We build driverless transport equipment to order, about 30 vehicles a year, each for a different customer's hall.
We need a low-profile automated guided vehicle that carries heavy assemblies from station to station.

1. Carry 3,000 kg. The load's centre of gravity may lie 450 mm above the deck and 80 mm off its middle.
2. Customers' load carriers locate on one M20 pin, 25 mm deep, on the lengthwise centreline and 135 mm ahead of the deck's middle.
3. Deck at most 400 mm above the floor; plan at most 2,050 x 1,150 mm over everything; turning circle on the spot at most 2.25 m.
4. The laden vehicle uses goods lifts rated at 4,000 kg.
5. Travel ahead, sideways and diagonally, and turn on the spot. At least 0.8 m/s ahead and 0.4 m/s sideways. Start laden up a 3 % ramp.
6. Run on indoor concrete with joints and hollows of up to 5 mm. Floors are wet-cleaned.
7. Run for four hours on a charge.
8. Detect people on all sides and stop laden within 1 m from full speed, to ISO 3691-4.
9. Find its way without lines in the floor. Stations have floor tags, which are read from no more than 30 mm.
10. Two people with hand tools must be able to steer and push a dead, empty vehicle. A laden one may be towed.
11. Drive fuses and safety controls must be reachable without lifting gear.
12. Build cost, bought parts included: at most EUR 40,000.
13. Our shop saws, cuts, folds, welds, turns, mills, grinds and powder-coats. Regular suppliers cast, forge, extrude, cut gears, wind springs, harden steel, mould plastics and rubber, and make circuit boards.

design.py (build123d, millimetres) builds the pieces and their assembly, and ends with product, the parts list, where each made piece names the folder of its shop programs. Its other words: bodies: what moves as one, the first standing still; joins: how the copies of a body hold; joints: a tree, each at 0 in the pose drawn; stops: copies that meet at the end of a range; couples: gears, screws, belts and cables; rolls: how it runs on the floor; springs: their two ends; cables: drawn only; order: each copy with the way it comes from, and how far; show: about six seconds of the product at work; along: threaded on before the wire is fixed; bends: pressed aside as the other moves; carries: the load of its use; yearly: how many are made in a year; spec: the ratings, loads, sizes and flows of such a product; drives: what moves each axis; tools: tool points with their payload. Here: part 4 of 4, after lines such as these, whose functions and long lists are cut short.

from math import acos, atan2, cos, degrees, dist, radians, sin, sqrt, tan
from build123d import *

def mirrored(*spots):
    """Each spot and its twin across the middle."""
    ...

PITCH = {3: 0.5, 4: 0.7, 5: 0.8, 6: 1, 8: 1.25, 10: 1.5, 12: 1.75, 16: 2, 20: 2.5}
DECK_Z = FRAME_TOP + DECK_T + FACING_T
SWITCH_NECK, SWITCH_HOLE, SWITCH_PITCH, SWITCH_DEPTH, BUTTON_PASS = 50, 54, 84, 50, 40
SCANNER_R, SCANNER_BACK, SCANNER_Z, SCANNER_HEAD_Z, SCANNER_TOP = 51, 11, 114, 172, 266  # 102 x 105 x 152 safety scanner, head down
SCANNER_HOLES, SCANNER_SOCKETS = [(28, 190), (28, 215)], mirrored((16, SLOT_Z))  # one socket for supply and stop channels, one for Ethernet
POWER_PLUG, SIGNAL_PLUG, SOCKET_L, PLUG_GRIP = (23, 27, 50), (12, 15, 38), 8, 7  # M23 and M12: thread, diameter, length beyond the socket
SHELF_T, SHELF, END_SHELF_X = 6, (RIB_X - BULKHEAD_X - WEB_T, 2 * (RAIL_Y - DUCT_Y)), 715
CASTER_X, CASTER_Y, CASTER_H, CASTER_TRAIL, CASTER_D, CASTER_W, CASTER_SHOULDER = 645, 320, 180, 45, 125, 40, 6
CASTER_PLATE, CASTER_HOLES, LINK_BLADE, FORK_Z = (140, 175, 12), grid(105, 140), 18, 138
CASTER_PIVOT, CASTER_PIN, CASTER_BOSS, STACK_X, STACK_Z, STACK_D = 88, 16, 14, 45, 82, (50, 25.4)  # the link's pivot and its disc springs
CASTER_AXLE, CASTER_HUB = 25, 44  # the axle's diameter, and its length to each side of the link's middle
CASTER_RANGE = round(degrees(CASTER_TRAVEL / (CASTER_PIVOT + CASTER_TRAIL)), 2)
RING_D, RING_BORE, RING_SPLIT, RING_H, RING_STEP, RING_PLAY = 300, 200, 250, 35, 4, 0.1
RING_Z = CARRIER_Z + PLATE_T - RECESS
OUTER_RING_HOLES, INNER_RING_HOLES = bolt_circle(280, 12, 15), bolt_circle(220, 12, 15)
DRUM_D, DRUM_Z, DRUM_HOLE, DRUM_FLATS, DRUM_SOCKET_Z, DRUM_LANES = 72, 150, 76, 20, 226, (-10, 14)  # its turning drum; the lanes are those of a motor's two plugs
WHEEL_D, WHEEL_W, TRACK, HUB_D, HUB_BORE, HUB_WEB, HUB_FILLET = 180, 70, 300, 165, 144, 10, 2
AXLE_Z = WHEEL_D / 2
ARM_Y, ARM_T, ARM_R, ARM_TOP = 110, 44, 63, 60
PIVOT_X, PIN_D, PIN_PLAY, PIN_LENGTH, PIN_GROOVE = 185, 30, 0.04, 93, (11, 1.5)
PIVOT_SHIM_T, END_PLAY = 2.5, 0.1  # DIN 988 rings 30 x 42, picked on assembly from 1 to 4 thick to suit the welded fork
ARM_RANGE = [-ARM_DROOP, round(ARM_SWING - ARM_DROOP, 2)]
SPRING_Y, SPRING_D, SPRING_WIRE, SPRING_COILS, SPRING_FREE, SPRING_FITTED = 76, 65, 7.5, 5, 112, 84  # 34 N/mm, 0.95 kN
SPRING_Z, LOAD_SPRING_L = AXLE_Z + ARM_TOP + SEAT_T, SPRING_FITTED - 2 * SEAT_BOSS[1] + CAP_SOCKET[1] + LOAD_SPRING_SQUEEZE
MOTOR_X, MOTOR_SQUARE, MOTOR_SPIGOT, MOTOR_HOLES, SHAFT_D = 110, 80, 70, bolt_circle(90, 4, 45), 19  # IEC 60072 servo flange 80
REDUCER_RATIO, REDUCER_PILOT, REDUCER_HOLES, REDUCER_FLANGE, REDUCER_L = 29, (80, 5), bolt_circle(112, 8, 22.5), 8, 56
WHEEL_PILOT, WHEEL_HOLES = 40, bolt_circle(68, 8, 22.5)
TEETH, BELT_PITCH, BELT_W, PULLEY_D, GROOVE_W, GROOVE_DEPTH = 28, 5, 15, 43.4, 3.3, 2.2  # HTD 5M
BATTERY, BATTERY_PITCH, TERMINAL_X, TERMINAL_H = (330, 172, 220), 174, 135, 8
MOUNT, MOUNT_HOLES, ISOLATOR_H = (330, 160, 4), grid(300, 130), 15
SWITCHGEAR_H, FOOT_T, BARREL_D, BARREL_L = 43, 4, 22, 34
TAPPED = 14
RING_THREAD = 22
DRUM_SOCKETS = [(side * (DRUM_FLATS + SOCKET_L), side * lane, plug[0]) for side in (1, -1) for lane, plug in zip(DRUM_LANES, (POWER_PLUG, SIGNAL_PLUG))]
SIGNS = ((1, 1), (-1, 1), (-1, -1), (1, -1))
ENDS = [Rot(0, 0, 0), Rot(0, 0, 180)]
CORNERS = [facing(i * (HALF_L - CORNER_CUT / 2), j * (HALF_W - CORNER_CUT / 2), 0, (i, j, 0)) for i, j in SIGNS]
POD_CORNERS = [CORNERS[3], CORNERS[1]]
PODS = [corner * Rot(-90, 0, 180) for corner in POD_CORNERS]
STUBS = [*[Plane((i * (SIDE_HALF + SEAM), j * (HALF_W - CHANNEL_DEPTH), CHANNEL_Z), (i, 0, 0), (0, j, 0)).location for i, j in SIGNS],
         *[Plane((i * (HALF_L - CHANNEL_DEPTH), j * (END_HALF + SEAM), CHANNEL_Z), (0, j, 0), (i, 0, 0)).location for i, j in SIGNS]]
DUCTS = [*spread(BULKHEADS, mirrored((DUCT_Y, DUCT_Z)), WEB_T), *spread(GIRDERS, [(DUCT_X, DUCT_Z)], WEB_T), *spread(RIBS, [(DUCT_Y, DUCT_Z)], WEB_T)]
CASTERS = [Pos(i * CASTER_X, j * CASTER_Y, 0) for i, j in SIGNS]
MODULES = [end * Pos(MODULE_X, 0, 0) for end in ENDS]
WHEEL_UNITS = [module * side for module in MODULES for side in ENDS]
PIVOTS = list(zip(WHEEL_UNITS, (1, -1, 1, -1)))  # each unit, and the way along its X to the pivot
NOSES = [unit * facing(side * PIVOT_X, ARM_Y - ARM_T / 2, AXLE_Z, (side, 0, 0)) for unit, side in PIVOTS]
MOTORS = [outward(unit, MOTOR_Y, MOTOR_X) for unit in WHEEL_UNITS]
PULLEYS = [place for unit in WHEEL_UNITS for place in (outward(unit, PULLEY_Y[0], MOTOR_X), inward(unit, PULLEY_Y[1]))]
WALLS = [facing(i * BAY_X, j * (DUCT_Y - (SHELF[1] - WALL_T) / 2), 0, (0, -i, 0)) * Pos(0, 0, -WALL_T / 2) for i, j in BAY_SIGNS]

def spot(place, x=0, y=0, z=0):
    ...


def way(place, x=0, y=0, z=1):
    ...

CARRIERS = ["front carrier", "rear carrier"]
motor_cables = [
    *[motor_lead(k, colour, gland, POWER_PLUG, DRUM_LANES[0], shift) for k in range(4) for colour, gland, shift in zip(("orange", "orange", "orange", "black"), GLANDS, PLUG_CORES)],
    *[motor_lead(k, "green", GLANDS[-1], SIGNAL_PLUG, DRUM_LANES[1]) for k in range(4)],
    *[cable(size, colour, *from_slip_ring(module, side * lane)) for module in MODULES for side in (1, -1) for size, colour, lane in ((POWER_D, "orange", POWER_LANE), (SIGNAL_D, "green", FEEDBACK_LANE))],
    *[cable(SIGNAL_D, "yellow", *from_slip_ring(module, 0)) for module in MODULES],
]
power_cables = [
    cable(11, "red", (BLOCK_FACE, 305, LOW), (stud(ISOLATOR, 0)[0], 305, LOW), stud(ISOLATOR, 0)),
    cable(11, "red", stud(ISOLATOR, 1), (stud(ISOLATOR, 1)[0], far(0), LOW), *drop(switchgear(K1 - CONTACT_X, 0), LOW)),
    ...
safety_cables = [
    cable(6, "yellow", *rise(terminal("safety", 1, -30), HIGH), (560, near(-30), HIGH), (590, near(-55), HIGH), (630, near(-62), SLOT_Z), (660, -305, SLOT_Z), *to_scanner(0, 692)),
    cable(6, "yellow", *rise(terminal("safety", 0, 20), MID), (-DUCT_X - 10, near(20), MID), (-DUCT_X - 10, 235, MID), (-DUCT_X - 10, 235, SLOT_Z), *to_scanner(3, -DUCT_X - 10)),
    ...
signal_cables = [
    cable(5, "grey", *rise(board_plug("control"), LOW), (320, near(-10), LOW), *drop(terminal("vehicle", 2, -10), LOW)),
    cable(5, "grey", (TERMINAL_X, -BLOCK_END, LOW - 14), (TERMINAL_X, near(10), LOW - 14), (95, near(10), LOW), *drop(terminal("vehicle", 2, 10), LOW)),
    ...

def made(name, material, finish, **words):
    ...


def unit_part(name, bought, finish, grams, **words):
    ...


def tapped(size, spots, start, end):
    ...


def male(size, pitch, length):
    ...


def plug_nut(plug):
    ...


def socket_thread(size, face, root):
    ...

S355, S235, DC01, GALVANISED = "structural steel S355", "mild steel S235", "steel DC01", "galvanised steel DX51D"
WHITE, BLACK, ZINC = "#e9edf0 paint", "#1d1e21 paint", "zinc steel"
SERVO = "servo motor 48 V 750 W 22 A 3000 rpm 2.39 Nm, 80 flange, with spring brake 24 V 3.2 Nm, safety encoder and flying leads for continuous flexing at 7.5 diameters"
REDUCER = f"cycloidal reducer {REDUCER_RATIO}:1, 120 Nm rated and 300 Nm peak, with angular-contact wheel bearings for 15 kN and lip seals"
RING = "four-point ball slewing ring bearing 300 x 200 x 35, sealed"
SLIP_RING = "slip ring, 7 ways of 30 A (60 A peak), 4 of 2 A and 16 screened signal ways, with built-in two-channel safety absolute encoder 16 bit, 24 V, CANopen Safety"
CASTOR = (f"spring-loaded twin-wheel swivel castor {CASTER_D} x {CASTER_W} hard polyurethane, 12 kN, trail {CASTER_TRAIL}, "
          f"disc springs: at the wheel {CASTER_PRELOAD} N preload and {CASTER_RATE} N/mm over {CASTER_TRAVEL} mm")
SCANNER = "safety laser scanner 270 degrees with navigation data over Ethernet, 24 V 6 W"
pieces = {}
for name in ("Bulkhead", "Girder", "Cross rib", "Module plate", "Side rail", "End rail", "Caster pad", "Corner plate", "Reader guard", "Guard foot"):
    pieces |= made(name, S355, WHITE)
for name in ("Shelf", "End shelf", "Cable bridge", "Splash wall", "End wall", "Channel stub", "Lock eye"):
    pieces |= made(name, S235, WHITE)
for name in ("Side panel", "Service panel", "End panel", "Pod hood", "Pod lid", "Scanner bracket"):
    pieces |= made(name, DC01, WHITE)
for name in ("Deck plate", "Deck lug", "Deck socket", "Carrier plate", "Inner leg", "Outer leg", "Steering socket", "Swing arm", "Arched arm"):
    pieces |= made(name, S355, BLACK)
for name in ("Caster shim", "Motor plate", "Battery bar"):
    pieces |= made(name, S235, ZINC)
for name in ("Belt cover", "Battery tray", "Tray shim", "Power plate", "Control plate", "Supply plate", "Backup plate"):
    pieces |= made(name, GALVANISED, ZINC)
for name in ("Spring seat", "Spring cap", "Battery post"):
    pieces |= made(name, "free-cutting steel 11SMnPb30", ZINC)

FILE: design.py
for entry in (
    made("Deck facing", "rubber NBR", "#8f8985 rubber"),
    made("Lamp holder", DC01, "#2030c0 paint"),
    made("Pod lamp holder", DC01, "#2030c0 paint"),
    made("Lamp lens", "acrylic", "white plastic"),
    made("Lamp board", "FR4", "white"),
    made("Distribution board", "FR4", "green"),
    made("Pod guard", "aluminium 6061-T6", WHITE),
    made("Cable clamp", "PA12", "black plastic"),
    made("Pivot pin", "case-hardening steel 16MnCr5", "steel"),
    made("Stop ring", "rubber NBR", "black rubber"),
    made("Spring", "spring steel", "#2a56a8 paint"),
    made("Short spring", "spring steel", "#2f8a4a paint"),
    made("Load spring", "TPU", "#c0281e rubber"),
    made("Pulley", "steel C45", "blackened steel"),
    made("Wheel hub", "steel C45", "dark grey paint"),
    made("Tyre", "TPU", "#c8792a plastic"),
    made("Battery link", "copper", "tin"),
    made("Battery pad", "foam", "black rubber"),
    made("Battery cover", "PP V0", "dark grey plastic"),
    made("Stop sleeve", "steel C45", ZINC),
    unit_part("Motor", SERVO, BLACK, 2300),
    unit_part("Motor rotor", SERVO, "steel", 800),
    unit_part("Motor brake", SERVO, "zinc steel", 750),
    unit_part("Motor encoder", SERVO, "#c83220 plastic", 150),
    unit_part("Reducer case", REDUCER, "blackened steel", 2000),
    unit_part("Reducer output", REDUCER, "steel", 1400, threads=tapped(8, WHEEL_HOLES, REDUCER_L, REDUCER_L - 12)),
    unit_part("Reducer input", REDUCER, "steel", 250),
    unit_part("Belt", f"toothed belt HTD 5M-{TEETH * BELT_PITCH + 2 * MOTOR_X}-{BELT_W}", "black rubber", 20, material="rubber"),
    unit_part("Key", "parallel key DIN 6885 A 6 x 6 x 25", "steel", 7),
    unit_part("Inner ring", RING, "steel", 4100, threads=tapped(10, INNER_RING_HOLES, 0, RING_THREAD)),
    unit_part("Outer ring", RING, "steel", 4800, threads=tapped(10, OUTER_RING_HOLES, RING_H, RING_H - RING_THREAD)),
    unit_part("Slip ring head", SLIP_RING, "aluminium", 750),
    unit_part("Angle encoder", SLIP_RING, "black plastic", 350),
    unit_part("Slip ring drum", SLIP_RING, "aluminium", 1300, threads=[socket_thread(size, (x, y, DRUM_SOCKET_Z), (x * DRUM_FLATS / abs(x), y, DRUM_SOCKET_Z)) for x, y, size in DRUM_SOCKETS]),
    unit_part("Motor plug", "keyed power plug M23, 4 x 30 A and brake pair", "nickel", 110, threads=plug_nut(POWER_PLUG)),
    unit_part("Encoder plug", "keyed plug M12, screened", "black plastic", 20, threads=plug_nut(SIGNAL_PLUG)),
    unit_part("Scanner plug", "keyed plug M12, screened", "black plastic", 20, threads=plug_nut(SIGNAL_PLUG)),
    unit_part("Pivot bush", "wrapped flanged plain bush 30 x 34 x 20, steel with PTFE lining, dry, 250 MPa static and 140 MPa oscillating", "tin", 42, material="steel"),
    unit_part("Pivot shim", f"support washer DIN 988 30 x 42 x {PIVOT_SHIM_T}, hardened", "blackened steel", 13, material="spring steel"),
    unit_part("Signal clip", "rubber-lined P-clip DIN 3016 for 6 mm", ZINC, 5, material="steel"),
    unit_part("Guard dowel", "spring pin ISO 8752 8 x 20, 8.6 before it is driven in", "blackened steel", 5, material="spring steel"),
    unit_part("Terminal washer", "conical spring washer DIN 6796 M8", ZINC, 3, material="spring steel"),
    unit_part("Caster plate", CASTOR, ZINC, 3100),
    unit_part("Caster fork", CASTOR, ZINC, 2100),
    unit_part("Caster link", CASTOR, ZINC, 1400),
    unit_part("Caster spring", CASTOR, "blackened steel", 520),
    unit_part("Caster wheel", CASTOR, "#c8792a plastic", 1900),
    unit_part("Scanner", SCANNER, "#f0c010 paint", 900, threads=[{"male": False, "d": 5, "pitch": PITCH[5], "from": [side * SCANNER_R, y, z], "to": [side * (SCANNER_R - 9), y, z]} for side in (-1, 1) for y, z in SCANNER_HOLES]
              + [socket_thread(SIGNAL_PLUG[0], (x, SCANNER_BACK - SOCKET_L, z), (x, SCANNER_BACK, z)) for x, z in SCANNER_SOCKETS]),
    unit_part("Scanner head", SCANNER, "#0c0c12 plastic", 300),
    unit_part("Light guide", "panel light guide 8 mm", "white plastic", 1, material="PC"),
    unit_part("Tag reader", "RFID floor-tag reader 24 V 2 W", "black plastic", 110),
    unit_part("Stop button", "emergency stop button 22 mm, 3 NC, 24 V 6 A, leads with M12 plugs", "red plastic", 70, threads=male(BARREL_D, 1, 14)),
    unit_part("Start button", "push button 22 mm, 1 NO, 24 V, lead with M12 plug", "black plastic", 35, threads=male(BARREL_D, 1, 14)),
    unit_part("Release switch", "brake release key switch 22 mm, 24 V 6 A, lead with M12 plug", "black plastic", 60, threads=male(BARREL_D, 1, 14)),
    unit_part("Grip socket", "panel socket M12 with cap, 22 mm, 24 V 4 A, for a three-position enabling grip, lead with M12 plug", "black plastic", 45, threads=male(BARREL_D, 1, 14)),
    unit_part("Sounder", "panel buzzer 22 mm, 24 V 1 W", "black plastic", 40, threads=male(BARREL_D, 1, 14)),
    unit_part("Aerial", "puck antenna 2.4 GHz, 22 mm stud", "black plastic", 60, threads=male(BARREL_D, 1, 14)),
    unit_part("Panel nut", "panel nut M22 x 1", ZINC, 10, threads=[{"male": False, "d": BARREL_D, "pitch": 1, "from": [0, 0, 0], "to": [0, 0, 6]}]),
    unit_part("Battery", "LiFePO4 battery 12.8 V 150 Ah with BMS protection and thermistor", "#3f8f4a plastic", 21000, threads=tapped(8, mirrored((TERMINAL_X, 0)), BATTERY[2] + TERMINAL_H, BATTERY[2] + TERMINAL_H - TAPPED)),
    unit_part("Main fuse", "battery terminal fuse 80 V 150 A", "red plastic", 140),
    unit_part("Shunt", "battery monitor shunt 300 A with CAN", "black plastic", 160),
    unit_part("Main switch", "battery isolator switch 60 V 250 A", "red plastic", 450, threads=tapped(6, mirrored((SWITCH_PITCH / 2, 0)), 0, -TAPPED)),
    unit_part("Charge socket", "charging socket 60 V 50 A with shrouded contacts, pilot contacts and a 24 V pair from the charger", "black plastic", 300, threads=tapped(6, mirrored((SWITCH_PITCH / 2, 0)), 0, -TAPPED)),
    unit_part("Contactor", "DC contactor 200 A, coil 24 V 2 W with suppressor and mirror contact", "black plastic", 400),
    unit_part("Charge relay", "DC relay 60 V 80 A, coil 24 V 2 W with suppressor", "black plastic", 220),
    unit_part("Precharge unit", "precharge relay 60 V 10 A with resistor 10 ohm 50 W, coil 24 V 1 W", "aluminium", 250),
    unit_part("Backup battery", "backup battery 24 V 2 Ah LiFePO4 with charger, BMS protection, thermistor, 5 A fuse and feed-through terminals", "grey plastic", 900),
    unit_part("Grip box", "splash-proof box 180 x 110 x 70 with a three-position enabling grip, 24 V 4 A, on a 3 m lead with M12 plug", "#f0c010 plastic", 650),
    unit_part("Fuse block", "fuse block 80 V with minus bar: 2 x 80 A on one inlet, 50 A and 7.5 A on another", "dark grey plastic", 450),
    unit_part("Drive", "two-channel servo drive 18 to 70 V, 2 x 60 A, CAN, STO, SS1, SS2, 24 V logic inlet, 2 brake outputs and brake release inlet", "#2b3a55 paint", 1300),
    unit_part("Brake chopper", "brake chopper 48 V 50 A, on at 59.5 V, fed by the bus, with fault contact", "#2b3a55 paint", 350),
    unit_part("Brake resistor", "braking resistor 1.5 ohm 200 W, 2.2 kW for 5 s, in an aluminium case with thermal switch", "aluminium", 550),
    unit_part("Converter", "DC-DC converter 36 to 72 V in, 24 V 200 W out, with undervoltage cut-off at 47 V", "aluminium", 700),
    unit_part("Safety controller", "safety controller 24 V 5 W with CAN gateway", "#f0c010 plastic", 420),
    unit_part("Vehicle controller", "vehicle controller 24 V 12 W with gyro and laser localisation, CAN and Ethernet", "grey plastic", 480),
    unit_part("Network switch", "Ethernet switch 5 port, 24 V 2 W", "#2b3a55 plastic", 160),
    unit_part("Radio receiver", "radio control receiver 2.4 GHz with safe stop, 24 V 3 W", "#d0502a plastic", 260),
    unit_part("Mounting rail", "DIN rail 35 x 7.5", ZINC, 110, material="steel"),
    unit_part("Plate isolator", "vibration isolator 20 x 15, M6 stud and M6 socket", "black rubber", 15, threads=male(6, PITCH[6], SHELF_T) + tapped(6, [(0, 0)], ISOLATOR_H, ISOLATOR_H - 8)),
    unit_part("Duct bush", "oval cable grommet 90 x 44", "black rubber", 10, material="rubber"),
    unit_part("Wall grommet", "cable grommet 22 for a 3 mm wall", "black rubber", 2, material="rubber"),
    unit_part("Grommet", "cable grommet 22 for a 2 mm wall", "black rubber", 2, material="rubber"),
):
    pieces |= entry
# Screws on the modules, casters and pods, and the deck's pegs, are set with medium threadlocker; the preload, pin and lock screws have lock nuts, the battery's terminals spring washers.
for standard, names in {
    "ISO4762 M3x6": ("Lamp board screw", "Board screw"), "ISO4762 M4x5": ("Rail screw",), "ISO4762 M4x6": ("Signal clip screw",),
    "ISO4762 M4x8": ("Cover screw", "Switchgear screw", "Converter screw", "Backup screw", "Grip box screw"),
    "ISO4762 M4x25": ("Reader screw",), "ISO4762 M5x10": ("Drive screw", "Chopper screw"), "ISO4762 M5x12": ("Lamp holder screw", "Slip ring screw"),
    "ISO4762 M6x10": ("Plate screw",), "ISO4762 M6x16": ("Hood screw", "Reducer screw", "Motor screw"), "ISO4762 M6x20": ("Switch screw",), "ISO4762 M6x30": ("Guard screw",),
    "ISO4762 M8x20": ("Wheel screw", "Motor plate screw"), "ISO4762 M10x25": ("Deck screw", "Inner foot screw"),
    "ISO4762 M10x35": ("Inner ring screw", "Outer ring screw"), "ISO4762 M12x25": ("Outer foot screw",), "ISO4762 M12x50": ("Caster screw",), "ISO4762 M16x90": ("Stop screw",),
    "ISO7380 M5x10": ("Scanner screw",), "ISO7380 M5x30": ("Clamp screw",), "ISO7380 M6x12": ("Panel screw",), "ISO7380 M4x8": ("Battery cover screw",),
    "ISO7380 M8x16": ("Bracket screw", "Post screw", "Tray screw", "Terminal screw"), "ISO7380 M8x25": ("Bar screw",),
    "ISO2338 5x12": ("Slip ring dowel",), "ISO4026 M5x5": ("Pulley set screw",), "ISO4026 M10x20": ("Pin screw",), "ISO4026 M16x40": ("Preload screw",),
    "ISO4017 M16x90": ("Lock screw",), "ISO4035 M10": ("Pin screw nut",), "ISO4035 M16": ("Lock nut", "Lock screw nut"),
    "ISO7089 M8": ("Motor plate washer",), "ISO7089 M10": ("Deck washer",), "CLINCH M6": ("Clinch nut",), "STANDOFF M3x10": ("Lamp standoff", "Board standoff"),
}.items():
    pieces |= {name: {"bought": standard} for name in names}
for name in ("Hood screw", "Panel screw"):
    pieces[name]["finish"] = ZINC


# Bodies, joints and joins

def copies(k, *kinds):
    """The copies that belong to the k-th of a set of like groups; a kind is a name, or (name, copies in each group)."""
    return [f"{name}-{k * count + n + 1}" for name, count in (kind if isinstance(kind, tuple) else (kind, 1) for kind in kinds) for n in range(count)]


def one(name, k):
    return f"{name}-{k + 1}"


def either(k, *names):
    """The copy in the k-th place, where two kinds take turns."""
    return one(names[k % 2], k // 2)


ARM_COPIES, SOFT_SPRINGS, HOLDER_COPIES = [[either(k, *names) for k in range(4)] for names in (("Swing arm", "Arched arm"), ("Spring", "Short spring"), ("Lamp holder", "Pod lamp holder"))]
bodies, joints, stops, couples, springs, bends, drives, joins = {"frame": []}, [], [], [], [], [], [], []
for m, module in enumerate(MODULES):
    swivel = CARRIERS[m].replace("carrier", "swivel")
    bodies[CARRIERS[m]] = copies(m, "Carrier plate", "Inner ring", ("Inner ring screw", 12), "Slip ring drum", "Spring", "Short spring", ("Pivot bush", 4), ("Steering socket", 6),
                                 *[(name, 2) for name in ("Inner leg", "Outer leg", "Stop sleeve", "Stop screw", "Load spring", "Spring cap", "Preload screw", "Lock nut", "Motor plug", "Encoder plug")])
    # It turns without end, and has no steering motor: the two wheels turn the module by their difference in speed, 207 Nm rated, and their brakes hold it at a standstill. In a fault stop unequal brakes can still turn it.
    joints.append({"name": swivel, "type": "hinge", "on": "frame", "moves": CARRIERS[m], "at": spot(module, z=RING_Z + RING_H / 2), "axis": [0, 0, 1]})
    joins += [[one("Slip ring dowel", m), one("Module plate", m), "press"], [one("Pod lid", m), one("Pod hood", m), "weld"], [one("Light guide", m), one("Pod hood", m), "glue"],
              [one("End shelf", m), one("End rail", m), "weld"], [one("End wall", m), one("End shelf", m), "weld"], [one("End wall", m), one("Cable bridge", m), "weld"],
              [one("Battery pad", m), one("Battery bar", m), "glue"]]
    joins += [[part, one("Pod lamp holder", m), "snap"] for part in copies(m, ("Grommet", 2))]
    joins += [[dowel_copy, other, "press"] for dowel_copy in copies(m, ("Guard dowel", 2)) for other in (one("Corner plate", 3 - 2 * m), one("Pod guard", m))]
    joins += [[bush_copy, one("Bulkhead", m), "snap"] for bush_copy in copies(m, ("Duct bush", 2))]
    joins += [[one("Bulkhead", m), one("Side rail", side), "weld"] for side in range(2)]
    joins += [[one("Lock eye", m), one("Shelf", 2 - m), "weld"], *[[socket, one("Carrier plate", m), "weld"] for socket in copies(m, ("Steering socket", 6))]]

for k, (unit, toward) in enumerate(PIVOTS):
    n, carrier_body, axis = k + 1, CARRIERS[k // 2], way(MODULES[0], 0, 1, 0)
    motor_side, wheel_side = [copies(2 * k + side, "Pulley", "Key", "Pulley set screw") for side in range(2)]
    bodies[f"arm {n}"] = [ARM_COPIES[k], *copies(k, "Pivot pin", ("Pivot shim", 2), "Stop ring", "Spring seat", "Reducer case", ("Reducer screw", 8), "Motor", "Motor brake", "Motor encoder", "Motor plate",
                                                 ("Motor screw", 4), ("Motor plate screw", 4), ("Motor plate washer", 4), "Belt", "Belt cover", ("Cover screw", 3), "Pin screw", "Pin screw nut")]
    bodies[f"wheel {n}"] = copies(k, "Reducer output", "Wheel hub", "Tyre", ("Wheel screw", 8))
    bodies[f"input {n}"] = [one("Reducer input", k), *wheel_side]
    bodies[f"rotor {n}"] = [one("Motor rotor", k), *motor_side]
    joints += [{"name": f"suspension {n}", "type": "hinge", "on": carrier_body, "moves": f"arm {n}", "at": spot(unit, toward * PIVOT_X, ARM_Y - ARM_T / 2, AXLE_Z), "axis": way(unit, 0, toward, 0), "range": ARM_RANGE},
               {"name": f"wheel {n}", "type": "hinge", "on": f"arm {n}", "moves": f"wheel {n}", "at": spot(unit, 0, TRACK / 2, AXLE_Z), "axis": axis},
               {"name": f"input {n}", "type": "hinge", "on": f"arm {n}", "moves": f"input {n}", "at": spot(unit, 0, ARM_Y, AXLE_Z), "axis": axis},
               {"name": f"rotor {n}", "type": "hinge", "on": f"arm {n}", "moves": f"rotor {n}", "at": spot(MOTORS[k]), "axis": axis}]
    stops += [{"joint": f"suspension {n}", "at": end, "between": copies(k, "Stop ring", "Stop sleeve")} for end in ARM_RANGE]
    couples += [{"follows": f"input {n}", "drive": f"wheel {n}", "ratio": -REDUCER_RATIO, "between": copies(k, "Reducer input", "Reducer output"), "unit": True},
                {"follows": f"rotor {n}", "drive": f"input {n}", "between": [motor_side[0], wheel_side[0]], "belt": one("Belt", k)}]
    springs.append({"copy": SOFT_SPRINGS[k], "from": [f"arm {n}", spot(unit, 0, SPRING_Y, SPRING_Z)], "to": [carrier_body, spot(unit, 0, SPRING_Y, SPRING_Z + SPRING_FITTED)]})
    bends.append(copies(k, "Load spring", "Spring seat"))
    # A 2.39 Nm, 3000 rpm motor through 29:1 at 90 %, for 0.98 m/s; the peak is at the drive's 60 A. The four wheels pull 2.8 kN rated and 7.6 kN peak.
    # Laden, at a friction of 0.4 and with the arms' torque reaction, the wheels grip 6.4 kN or more, and 3.7 kN with all four in a hollow of 5 mm.
    # Starting up a 3 % ramp at 0.3 m/s2 takes 2.8 kN. Swinging all four casters round takes 1.7 kN, or 3.8 kN at a friction of 1.1.
    # With rolling drag and tyre scrub, starting a laden spin takes 1.5 kNm, or 3.1 at a friction of 1.1; the wheels give 3.4 kNm at peak.
    # The drives stop it at 1 m/s2, in 0.65 m with the scanner's delay. The brakes hold 4.1 kN, 11 % of its laden weight, and stop it at 1.2 m/s2.
    drives.append({"joint": f"wheel {n}", "by": copies(k, "Motor", "Motor rotor"), "rated": 62, "peak": 170, "speed": 620, "brake": True})
    joins += [[leg, one("Carrier plate", k // 2), "weld"] for leg in copies(k, "Inner leg", "Outer leg")]
    joins += [[part, leg, "press"] for part, leg in zip(copies(k, ("Pivot bush", 2)), copies(k, "Inner leg", "Outer leg"))]
    joins += [[one("Stop ring", k), ARM_COPIES[k], "glue"], [one("Load spring", k), one("Spring cap", k), "glue"], [one("Tyre", k), one("Wheel hub", k), "overmould"]]
    joins += [[one("Girder", k), one(name, k // 2), "weld"] for name in ("Bulkhead", "End rail", "Module plate", "End shelf", "Cable bridge")]
    joins += [[one("Cross rib", k), one("Girder", k), "weld"], [one("Cross rib", k), one("Side rail", (0, 1, 1, 0)[k]), "weld"]]
    joins += [[one("Duct bush", 4 + k), one("Girder", k), "snap"], [one("Duct bush", 8 + k), one("Cross rib", k), "snap"]]

QUARTER = (0, 3, 2, 1)  # the girder and rib that belong to each corner
for k, (i, j) in enumerate(SIGNS):
    n, rails = k + 1, [one("Side rail", j < 0), one("End rail", i < 0)]
    bodies |= {f"caster fork {n}": copies(k, "Caster fork", "Caster spring"), f"caster link {n}": [one("Caster link", k)]}
    joints += [{"name": f"caster swivel {n}", "type": "hinge", "on": "frame", "moves": f"caster fork {n}", "at": spot(CASTERS[k], z=CASTER_H - 25), "axis": [0, 0, 1]},
               {"name": f"caster suspension {n}", "type": "hinge", "on": f"caster fork {n}", "moves": f"caster link {n}", "at": spot(CASTERS[k], CASTER_PIVOT, 0, CASTER_D / 2), "axis": [0, 1, 0],
                "range": [0, CASTER_RANGE]}]
    for wheel, side in ((2 * k, 1), (2 * k + 1, -1)):
        name = f"caster wheel {wheel + 1}"
        bodies[name] = [one("Caster wheel", wheel)]
        joints.append({"name": name, "type": "hinge", "on": f"caster link {n}", "moves": name, "at": spot(CASTERS[k], -CASTER_TRAIL, side * CASTER_HUB / 2, CASTER_D / 2), "axis": [0, 1, 0]})
    springs.append({"copy": one("Caster spring", k), "from": [f"caster link {n}", spot(CASTERS[k], STACK_X, 0, STACK_Z)], "to": [f"caster fork {n}", spot(CASTERS[k], STACK_X, 0, FORK_Z)]})
    joins += [[one("Corner plate", k), other, "weld"] for other in (*rails, one("Channel stub", k), one("Channel stub", k + 4))]
    joins += [[one("Caster pad", k), other, "weld"] for other in (*rails, *copies(QUARTER[k], "Girder", "Cross rib"))]
    joins += [[one("Deck lug", k), "Deck plate-1", "weld"], [one("Lamp lens", k), one("Corner plate", k), "glue"]]
    joins += [[part, HOLDER_COPIES[k], "press"] for part in copies(k, ("Lamp standoff", 4))]
    joins += [[one("Clinch nut", side), one("Channel stub", side), "press"] for side in (k, k + 4)]
    joins.append([one("Board standoff", k), "Supply plate-1", "press"])
for k, (end, side, rib_k) in enumerate(((0, 0, 0), (1, 1, 2), (0, 1, 1), (1, 0, 3))):
    joins += [[one("Shelf", k), other, "weld"] for other in (one("Bulkhead", end), one("Side rail", side), one("Cross rib", rib_k), one("Splash wall", k))]
RAIL_UNITS = ["Safety controller-1", "Vehicle controller-1", "Network switch-1", "Radio receiver-1"]
joins += [["Deck socket-1", "Deck plate-1", "weld"], ["Deck facing-1", "Deck plate-1", "glue"], ["Guard foot-1", "Reader guard-1", "weld"], ["Wall grommet-1", "Splash wall-3", "snap"],
          *[[part, "Mounting rail-1", "snap"] for part in RAIL_UNITS]]


# Order of assembly

def put(parts, direction=None, travel=60):
    return {"put": [parts] if isinstance(parts, str) else parts, **({"from": list(direction), "travel": travel} if direction else {})}


def group(name, *steps):
    return {"group": name, "steps": list(steps)}


ABOVE, BELOW = (0, 0, 1), (0, 0, -1)


def clip_on(numbers, direction):
    return [put([one(kind, k) for k in numbers], direction, 25) for kind in ("Signal clip", "Signal clip screw")]


def with_washers(screws, washers, direction, travel):
    """Each screw goes in with its washer on its shank."""
    return [*[group(screw, put(screw), put(washer, [-v for v in direction], 30)) for screw, washer in zip(screws, washers)], put([f"@{screw}" for screw in screws], direction, travel)]


def half_frame(m):
    ahead, sides = way(ENDS[m], 1, 0, 0), [way(ENDS[m], 0, side, 0) for side in (1, -1)]
    return group(f"half frame {m + 1}", put(one("Bulkhead", m)), put(copies(m, ("Girder", 2)), ahead), put(one("Module plate", m), ABOVE),
                 put(one("End rail", m), ahead), put(one("End shelf", m), BELOW), put(one("Cable bridge", m), ABOVE, 80), put(one("End wall", m), BELOW, 90),
                 *[put(one("Cross rib", 2 * m + k), side) for k, side in enumerate(sides)])


def wheel_unit(k):
    out, back = way(WHEEL_UNITS[k], 0, 1, 0), way(WHEEL_UNITS[k], 0, -1, 0)

    def keyed(side, direction):
        radial = way(PULLEYS[2 * k + side], 1, 0, 0)
        return [put(one("Key", 2 * k + side), radial, 15), put(one("Pulley", 2 * k + side), direction, 40), put(one("Pulley set screw", 2 * k + side), radial, 15)]

    return [group(f"reducer {k + 1}", put(copies(k, "Reducer case", "Reducer output", "Reducer input")), *keyed(1, back)),
            group(f"motor {k + 1}", put(copies(k, "Motor", "Motor rotor", "Motor brake", "Motor encoder")), *keyed(0, out), put(one("Motor plate", k), out), put(copies(k, ("Motor screw", 4)), back, 180)),
            group(f"wheel {k + 1}", put(one("Wheel hub", k)), {"put": [one("Tyre", k)], "in_place": "poured"}),  # the tyre is injected round the hub in a mould
            group(f"cap {k + 1}", put(one("Spring cap", k)), put(one("Load spring", k), BELOW, 15)),
            group(f"arm {k + 1}", put(ARM_COPIES[k]), put(one("Stop ring", k), back),
                  put(f"@reducer {k + 1}", out), put(copies(k, ("Reducer screw", 8)), out, 80), put(one("Belt", k), back, 30), put(f"@motor {k + 1}", back),
                  *with_washers(copies(k, ("Motor plate screw", 4)), copies(k, ("Motor plate washer", 4)), back, 190), put(one("Belt cover", k), back, 20), put(copies(k, ("Cover screw", 3)), back, 20),
                  put(f"@wheel {k + 1}", out, 80), put(copies(k, ("Wheel screw", 8)), out, 40),
                  put(one("Spring seat", k), ABOVE, 20), put(SOFT_SPRINGS[k], ABOVE, 20), put(f"@cap {k + 1}", ABOVE, 90))]


def drive_module(m):
    bushes, hang = [], []
    for k in (2 * m + 1, 2 * m):  # the arched arm first
        out, back = way(WHEEL_UNITS[k], 0, 1, 0), way(WHEEL_UNITS[k], 0, -1, 0)
        bushes += [put(one("Pivot bush", 2 * k), out, 22), put(one("Pivot bush", 2 * k + 1), back, 22)]  # drawn in with a bolt; the gap between their flanges is then measured, and the shims picked
        hang += [put(f"@arm {k + 1}", BELOW, 260), put(copies(k, ("Pivot shim", 2)), way(NOSES[k])), put(one("Pivot pin", k), out, 110),
                 put(one("Pin screw", k), way(NOSES[k]), 25), put(one("Pin screw nut", k), way(NOSES[k]), 15),
                 put(one("Stop sleeve", k), out, 90), put(one("Stop screw", k), out, 100), put(one("Preload screw", k), ABOVE, 70), put(one("Lock nut", k), ABOVE, 50)]
    return [*wheel_unit(2 * m), *wheel_unit(2 * m + 1),
            group(f"module {m + 1}", put(one("Carrier plate", m)), put(copies(m, ("Inner leg", 2), ("Outer leg", 2), ("Steering socket", 6)), BELOW, 120), *bushes, put(copies(m, "Inner ring", "Outer ring"), ABOVE),
                  put(copies(m, ("Inner ring screw", 12)), BELOW), *hang),
            put(f"@module {m + 1}", BELOW, 320), put(copies(m, ("Outer ring screw", 12)), ABOVE, 70), put(one("Slip ring dowel", m), ABOVE),
            put(copies(m, "Slip ring head", "Angle encoder", "Slip ring drum"), ABOVE, 210), put(copies(m, ("Slip ring screw", 4)), ABOVE),
            *[{"put": copies(k, "Motor plug", "Encoder plug"), "path": [way(WHEEL_UNITS[k], 150, 0, 0), [0, 0, -260]]} for k in (2 * m, 2 * m + 1)],
            put(one("Cable clamp", 2 * m), ABOVE), put(one("Cable clamp", 2 * m + 1), ABOVE), put(copies(m, ("Clamp screw", 2)), ABOVE)]


def corner_lamp(k):
    out, back = way(CORNERS[k]), way(CORNERS[k], z=-1)
    return [group(f"lamp {k + 1}", put(HOLDER_COPIES[k]), put(copies(k, ("Lamp standoff", 4)), back, 20), put(one("Lamp board", k), out, 30), put(copies(k, ("Lamp board screw", 4)), out, 30),
                  *([put(copies(k // 2, ("Grommet", 2)), back, 15)] if k % 2 else [])),
            {"put": [f"@lamp {k + 1}"], "path": [[15 * v for v in back], [0, 0, 140]]}, put(copies(k, ("Lamp holder screw", 2)), back, 40), put(one("Lamp lens", k), out, 20)]


def scanner_pod(m):
    out = way(POD_CORNERS[m])
    return [put(one("Scanner bracket", m), out), put(copies(m, ("Bracket screw", 4)), out),
            group(f"scanner {m + 1}", put(copies(m, "Scanner", "Scanner head")), put(copies(m, ("Scanner plug", 2)), way(POD_CORNERS[m], z=-1), 20)), put(f"@scanner {m + 1}", out, 80),
            *[put(copies(2 * m + k, ("Scanner screw", 2)), way(PODS[m], side, 0, 0), 25) for k, side in enumerate((-1, 1))],
            put(copies(m, ("Guard dowel", 2)), out, 25), put(one("Pod guard", m), out, 130), put(copies(m, ("Guard screw", 2)), out, 80),
            group(f"hood {m + 1}", put(one("Pod hood", m)), put(one("Pod lid", m), ABOVE, 20), put(one("Light guide", m), out, 15)),
            put(f"@hood {m + 1}", out, 130), put(copies(m, ("Hood screw", 4)), out, 40)]


def panel_with(name, out, devices, screws):
    """devices: each copy with the number of its nut."""
    fitted = [step for device, nut in devices for step in (put(device, out), put(one("Panel nut", nut), [-v for v in out], 50))]
    return [*([group(name, put(name), *fitted), put(f"@{name}", out, 90)] if devices else [put(name, out, 90)]), put([one("Panel screw", k) for k in screws], out, 80)]


order = [
    half_frame(0), half_frame(1), put("Side rail-1"), put("@half frame 1", (0, -1, 0)), put("@half frame 2", (0, -1, 0)), put("Side rail-2", (0, -1, 0)),
    put(copies(0, ("Caster pad", 4)), BELOW), put(copies(0, ("Shelf", 4)), BELOW), put(copies(0, ("Lock eye", 2)), BELOW), put(copies(0, ("Splash wall", 4)), ABOVE, 150),
    *[put(one("Corner plate", k), way(corner)) for k, corner in enumerate(CORNERS)],
    *[group(f"stub {k + 1}", put(one("Channel stub", k)), put(one("Clinch nut", k), way(place, z=-1), 8)) for k, place in enumerate(STUBS)],
    *[put(f"@stub {k + 1}", way(place), 80) for k, place in enumerate(STUBS)],
    # The frame is welded, its ring seats are milled, and it is powder-coated. From here on it stands on trestles.
    *[put(one("Duct bush", k), way(place), 25) for k, place in enumerate(DUCTS)], put("Wall grommet-1", way(WALLS[2]), 15),
    *[step for k in range(4) for step in corner_lamp(k)],
    group("reader", put("Reader guard-1"), put("Guard foot-1", ABOVE), put("Tag reader-1", ABOVE), put(copies(0, ("Reader screw", 2)), ABOVE), *clip_on([0], ABOVE)),
    *clip_on([1, 2, 3], BELOW),
    put("Grip box-1", BELOW, 100), put(copies(0, ("Grip box screw", 2)), BELOW, 100),
    put("@reader", BELOW, 90), {"put": ["Outer foot screw-1", "Inner foot screw-1"], "path": [way(CORNERS[3], z=-70), [0, 0, -90]]},
    *drive_module(0), *drive_module(1),
    *[group(f"lock {m + 1}", put(one("Lock screw", m)), put(one("Lock screw nut", m), (0, 1, 0))) for m in range(2)], *[put(f"@lock {m + 1}", (0, -1, 0), 50) for m in range(2)],
    put(copies(0, ("Caster shim", 4)), BELOW, 200),
    *[put(copies(k, "Caster plate", "Caster fork", "Caster link", "Caster spring", ("Caster wheel", 2)), BELOW, 200) for k in range(4)], put(copies(0, ("Caster screw", 16)), BELOW, 220),
    put(copies(0, ("Drive", 2)), ABOVE, 160), put(copies(0, ("Drive screw", 8)), ABOVE, 160),
    put(copies(0, ("Brake chopper", 2), ("Brake resistor", 2)), ABOVE, 160), put(copies(0, ("Chopper screw", 8)), ABOVE, 160),
    put(["Main switch-1", "Charge socket-1"], (0, -1, 0)), put(copies(0, ("Switch screw", 4)), (0, 1, 0), 30),
    put(copies(0, ("Plate isolator", 16)), ABOVE, 160),
    group("power", put("Power plate-1"), put([*copies(0, ("Contactor", 2)), "Fuse block-1", "Charge relay-1", "Precharge unit-1"], ABOVE), put(copies(0, ("Switchgear screw", 10)), ABOVE)),
    group("backup", put("Backup plate-1"), put("Backup battery-1", ABOVE), put(copies(0, ("Backup screw", 4)), ABOVE)),
    group("control", put("Control plate-1"), put("Mounting rail-1", ABOVE), put(copies(0, ("Rail screw", 2)), ABOVE), put(RAIL_UNITS, ABOVE)),
    group("supply", put("Supply plate-1"), put(copies(0, ("Board standoff", 4)), BELOW, 20), put(["Converter-1", "Distribution board-1"], ABOVE), put(copies(0, ("Converter screw", 2), ("Board screw", 4)), ABOVE)),
    *[put(name, ABOVE, 150) for name in ("@power", "@backup", "@control", "@supply")], put(copies(0, ("Plate screw", 16)), ABOVE, 150),
    *scanner_pod(0), *scanner_pod(1),
    group("tray", put("Battery tray-1"), put(copies(0, ("Battery post", 4)), ABOVE), put(copies(0, ("Post screw", 4)), BELOW, 30)),
    put("@tray", ABOVE, 310), put(copies(0, ("Tray shim", 2)), ABOVE, 140), *[put(copies(m, ("Tray screw", 3)), way(end, -1, 0, 0), 25) for m, end in enumerate(ENDS)],
    *[group(f"bar {m + 1}", put(one("Battery bar", m)), put(one("Battery pad", m), BELOW, 20)) for m in range(2)],

    put(copies(0, ("Battery", 4)), ABOVE, 310), put("@bar 1", ABOVE, 90), put("@bar 2", ABOVE, 90), put(copies(0, ("Bar screw", 4)), ABOVE, 90),
    put([*copies(0, ("Battery link", 3)), "Main fuse-1", "Shunt-1"], ABOVE, 90), *[put(copies(0, (name, 8)), ABOVE, 90) for name in ("Terminal washer", "Terminal screw")],
    put("Battery cover-1", ABOVE, 90), put(copies(0, ("Battery cover screw", 4)), ABOVE, 90),
    # The harness is laid, clipped, tied and plugged in before the deck goes on.
    group("deck", put("Deck plate-1"), put(copies(0, ("Deck lug", 4)), BELOW), put("Deck socket-1", ABOVE), put("Deck facing-1", ABOVE, 20)),
    put("@deck", ABOVE, 70), put(copies(0, ("Deck screw", 2)), (0, 1, 0), 40), *with_washers(copies(1, ("Deck screw", 2)), copies(0, ("Deck washer", 2)), (0, -1, 0), 40),
    *panel_with("Side panel-1", (0, -1, 0), [], (2, 3)),
    *panel_with("Service panel-1", (0, 1, 0), [("Stop button-2", 2), ("Sounder-1", 3), ("Aerial-1", 4), ("Release switch-1", 5), ("Grip socket-1", 6)], (0, 1)),
    *panel_with("End panel-1", (1, 0, 0), [("Stop button-1", 0)], (4, 7)),
    *panel_with("End panel-2", (-1, 0, 0), [("Start button-1", 1)], (5, 6)),
]


def steer(front, rear, caster):
    """The wheels of each module run against each other until it stands at its angle."""
    turns = {f"wheel {k + 1}": (front, -rear)[k // 2] * (-1) ** (k + 1) * TRACK / WHEEL_D for k in range(4)}
    return {"front swivel": front, "rear swivel": rear, **turns, **{f"caster swivel {k + 1}": caster for k in range(4)}}


product = {
    "name": "Low-deck automated guided vehicle, 3 t",
    "yearly": 30,
    "pieces": pieces,
    "bodies": bodies,
    "joins": joins,
    "joints": joints,
    "stops": stops,
    "couples": couples,
    "springs": springs,
    "bends": bends,
    "drives": drives,
    # The 3 t load's centre may lie 500 above the deck and 100 off its middle. Sideways only the casters resist roll, so it runs at 0.5 m/s that way, and stops at 0.5 m/s2.
    # With that load all four casters then stay down, and the reader guard clears the floor by 6.9 mm; if the brakes drop, by 5.8, with 12 kN on a leading caster.
    "tools": [{"on": "Deck facing-1", "at": [0, 0, DECK_Z], "payload_kg": 3000}],
    "carries": [{"on": ["Deck facing-1"], "newtons": 29400}],
    "rolls": {"along": [1, 0, 0], "wheels": [*[[f"wheel {k + 1}", one("Tyre", k)] for k in range(4)], *[[f"caster wheel {k + 1}", one("Caster wheel", k)] for k in range(8)]]},
    # Rails
    #   48 V (51.2 V), 150 A: four blocks in series > main fuse > main switch > contactor 1 > contactor 2 > fuse block, on 35 mm2; minus returns over the shunt.
    #     The precharge unit bridges contactor 2 alone: contactor 1 closes, the drives fill through 10 ohm at 5 A at most, and contactor 2 closes at 95 % of the voltage.
    #   48 V, 80 A to each drive, on 16 mm2. A drive draws 70 A at most from the bus; its 2 x 60 A flow at low speed only.
    #   48 V, 40 A from each drive's second pair of supply terminals > chopper > resistor, on 6 mm2. From 59.5 V, above a full pack's 58.4, the two burn 4.7 kW, against the 3.2 kW and 1.9 kJ of a laden stop.
    #     They need neither battery nor 24 V, so a stop stays steered when a block's protection refuses the charge.
    #   48 V from ahead of the contactors, by a short 10 mm2 tap > fuse block > 50 A fuse > charge relay > charge socket, on 10 mm2. The main switch cuts this too.
    #   24 V, 0.1 A from the charger, by the socket's second pair of small contacts > the charge relay's coil (grey). So the empty socket is dead, and a flat pack is charged with nothing on board awake.
    #   48 V from the same tap > 7.5 A fuse > converter > 24 V, 8 A > distribution board, which fuses four branches: safety 2 A, vehicle 2 A, lamps 1 A, drives 5 A. Together they take 5.5 A.
    #     The converter shuts off at 47 V, which sheds the standing load before a block's protection opens; the charger's voltage starts it again.
    #   24 V, 3.2 A, the drives' branch > terminals of the backup battery, which it keeps charged > each drive's logic inlet (black). It feeds the brakes and all encoders, and stays on through every stop.
    #   24 V, 2.2 A from the backup battery > release key switch > third contact of the side stop button > hold-to-run grip in its socket > a second pair in those leads > each drive's release inlet,
    #     which reaches the brakes through diodes and holds STO. The key alone frees nothing, and the brakes close when the grip is let go or clenched, or the button is struck. It lasts 50 minutes.
    #     Rescue: the end panels, with their buttons, and the near side panel come off, and the grip and the spare key come out of their box. With the grip held, a 20 mm bar 1 m long in a steering socket turns each module, laden with 200 N at most.
    #     The trailing module's lock screw pins it straight, and the bar is the tiller of the other. The empty carrier is then pushed with about 400 N, the laden one towed by its corner plates.
    # Loads and inputs
    #   Motors 1 and 2: front drive, 3 and 4: rear drive; 22 A rated, 60 A peak. From drive to slip ring, orange: 4 x 4 mm2 and the brake pair, screened; green: encoder.
    #     From slip ring to motor, where the leads flex: three screened single cores of 4 mm2 (orange), the brake pair (black) and the encoder's lead (green). No cable twists.
    #   Angle encoders: yellow, to the CAN port of their module's drive, and on by safe CAN to the safety controller, which picks the scanners' fields and checks each angle against its two wheels' counts.
    #   Scanners, stop buttons, the receiver's stop and the charge socket's pilot: yellow, two channels each, to the safety controller, which also feeds the scanners. Start button: grey, to its reset input.
    #   The safety controller holds the coils of both contactors, and by further cores to contactor 2 that of the precharge unit (grey); and both drives' stop inputs (purple, with CAN).
    #     A scanner or a lost radio link: the drives brake on a ramp and go on steering (SS2), the brakes close at standstill, and the contactors stay in.
    #     A stop button or the radio's stop: the same ramp, and after 1.3 s STO, brakes and both contactors (SS1), until the start button resets it. Only a fault drops the brakes at speed.
    #     A plug in the charge socket holds STO and both contactors open.
    #     Each chopper's fault contact and its resistor's thermal switch (yellow) close a loop on an input of their own. An open loop stops it as a stop button does, so the contactors cut the resistor off the battery.
    #   Guidance: both scanners send their ranges (blue) through the switch to the vehicle controller, which finds its place in a map from them, its gyro and the wheels' counts. Floor tags only confirm stations.
    #   Tag reader, shunt and the board's three switch inputs: grey, to the vehicle controller. Blue links join it to the safety controller, switch and receiver, and feed the last two.
    #   Lamps (white) and sounder (grey): low-side switches on the distribution board. Aerial: black, to the receiver. There is no fan.
    # Battery leads end in ring lugs; all others in keyed plugs: M23 and M12 on the slip rings and scanners, M12 in the leads of the panels' devices, JST on the boards, coded strips on the rest.
    # Only the plugs on the slip rings and scanners are drawn, and no lugs or cable ties
    "cables": [*motor_cables, *power_cables, *safety_cables, *signal_cables],
    "order": order,
    "show": [
        {"light": True, "seconds": 0.3},
        {"move": {"roll": 900}, "seconds": 1.6},
        {"move": {f"{kind}suspension {k + 1}": angle for kind, angle in (("", 4), ("caster ", 2.5)) for k in range(4)}, "seconds": 0.4},
        {"move": {f"{kind}suspension {k + 1}": 0 for kind in ("", "caster ") for k in range(4)}, "seconds": 0.4},
        {"move": steer(90, 90, 90), "seconds": 1},
        {"move": steer(-90, 90, -90), "seconds": 1.2},
        {"move": steer(0, 0, 0), "seconds": 1},
        {"move": {"roll": 0}, "seconds": 1.6},
    ],
    "spec": {"size": [1831, 1008, DECK_Z], "grams": 830000, "volts": 48, "watts": 3000,
             "loads": [{"joint": "wheel 1", "newton_metres": drives[0]["peak"]}, {"on": "Wheel hub-2", "newtons": 13700, "way": [0, 0, 1]}, {"on": "Caster link-1", "newtons": 12000, "way": [0, 0, 1]}]},
}
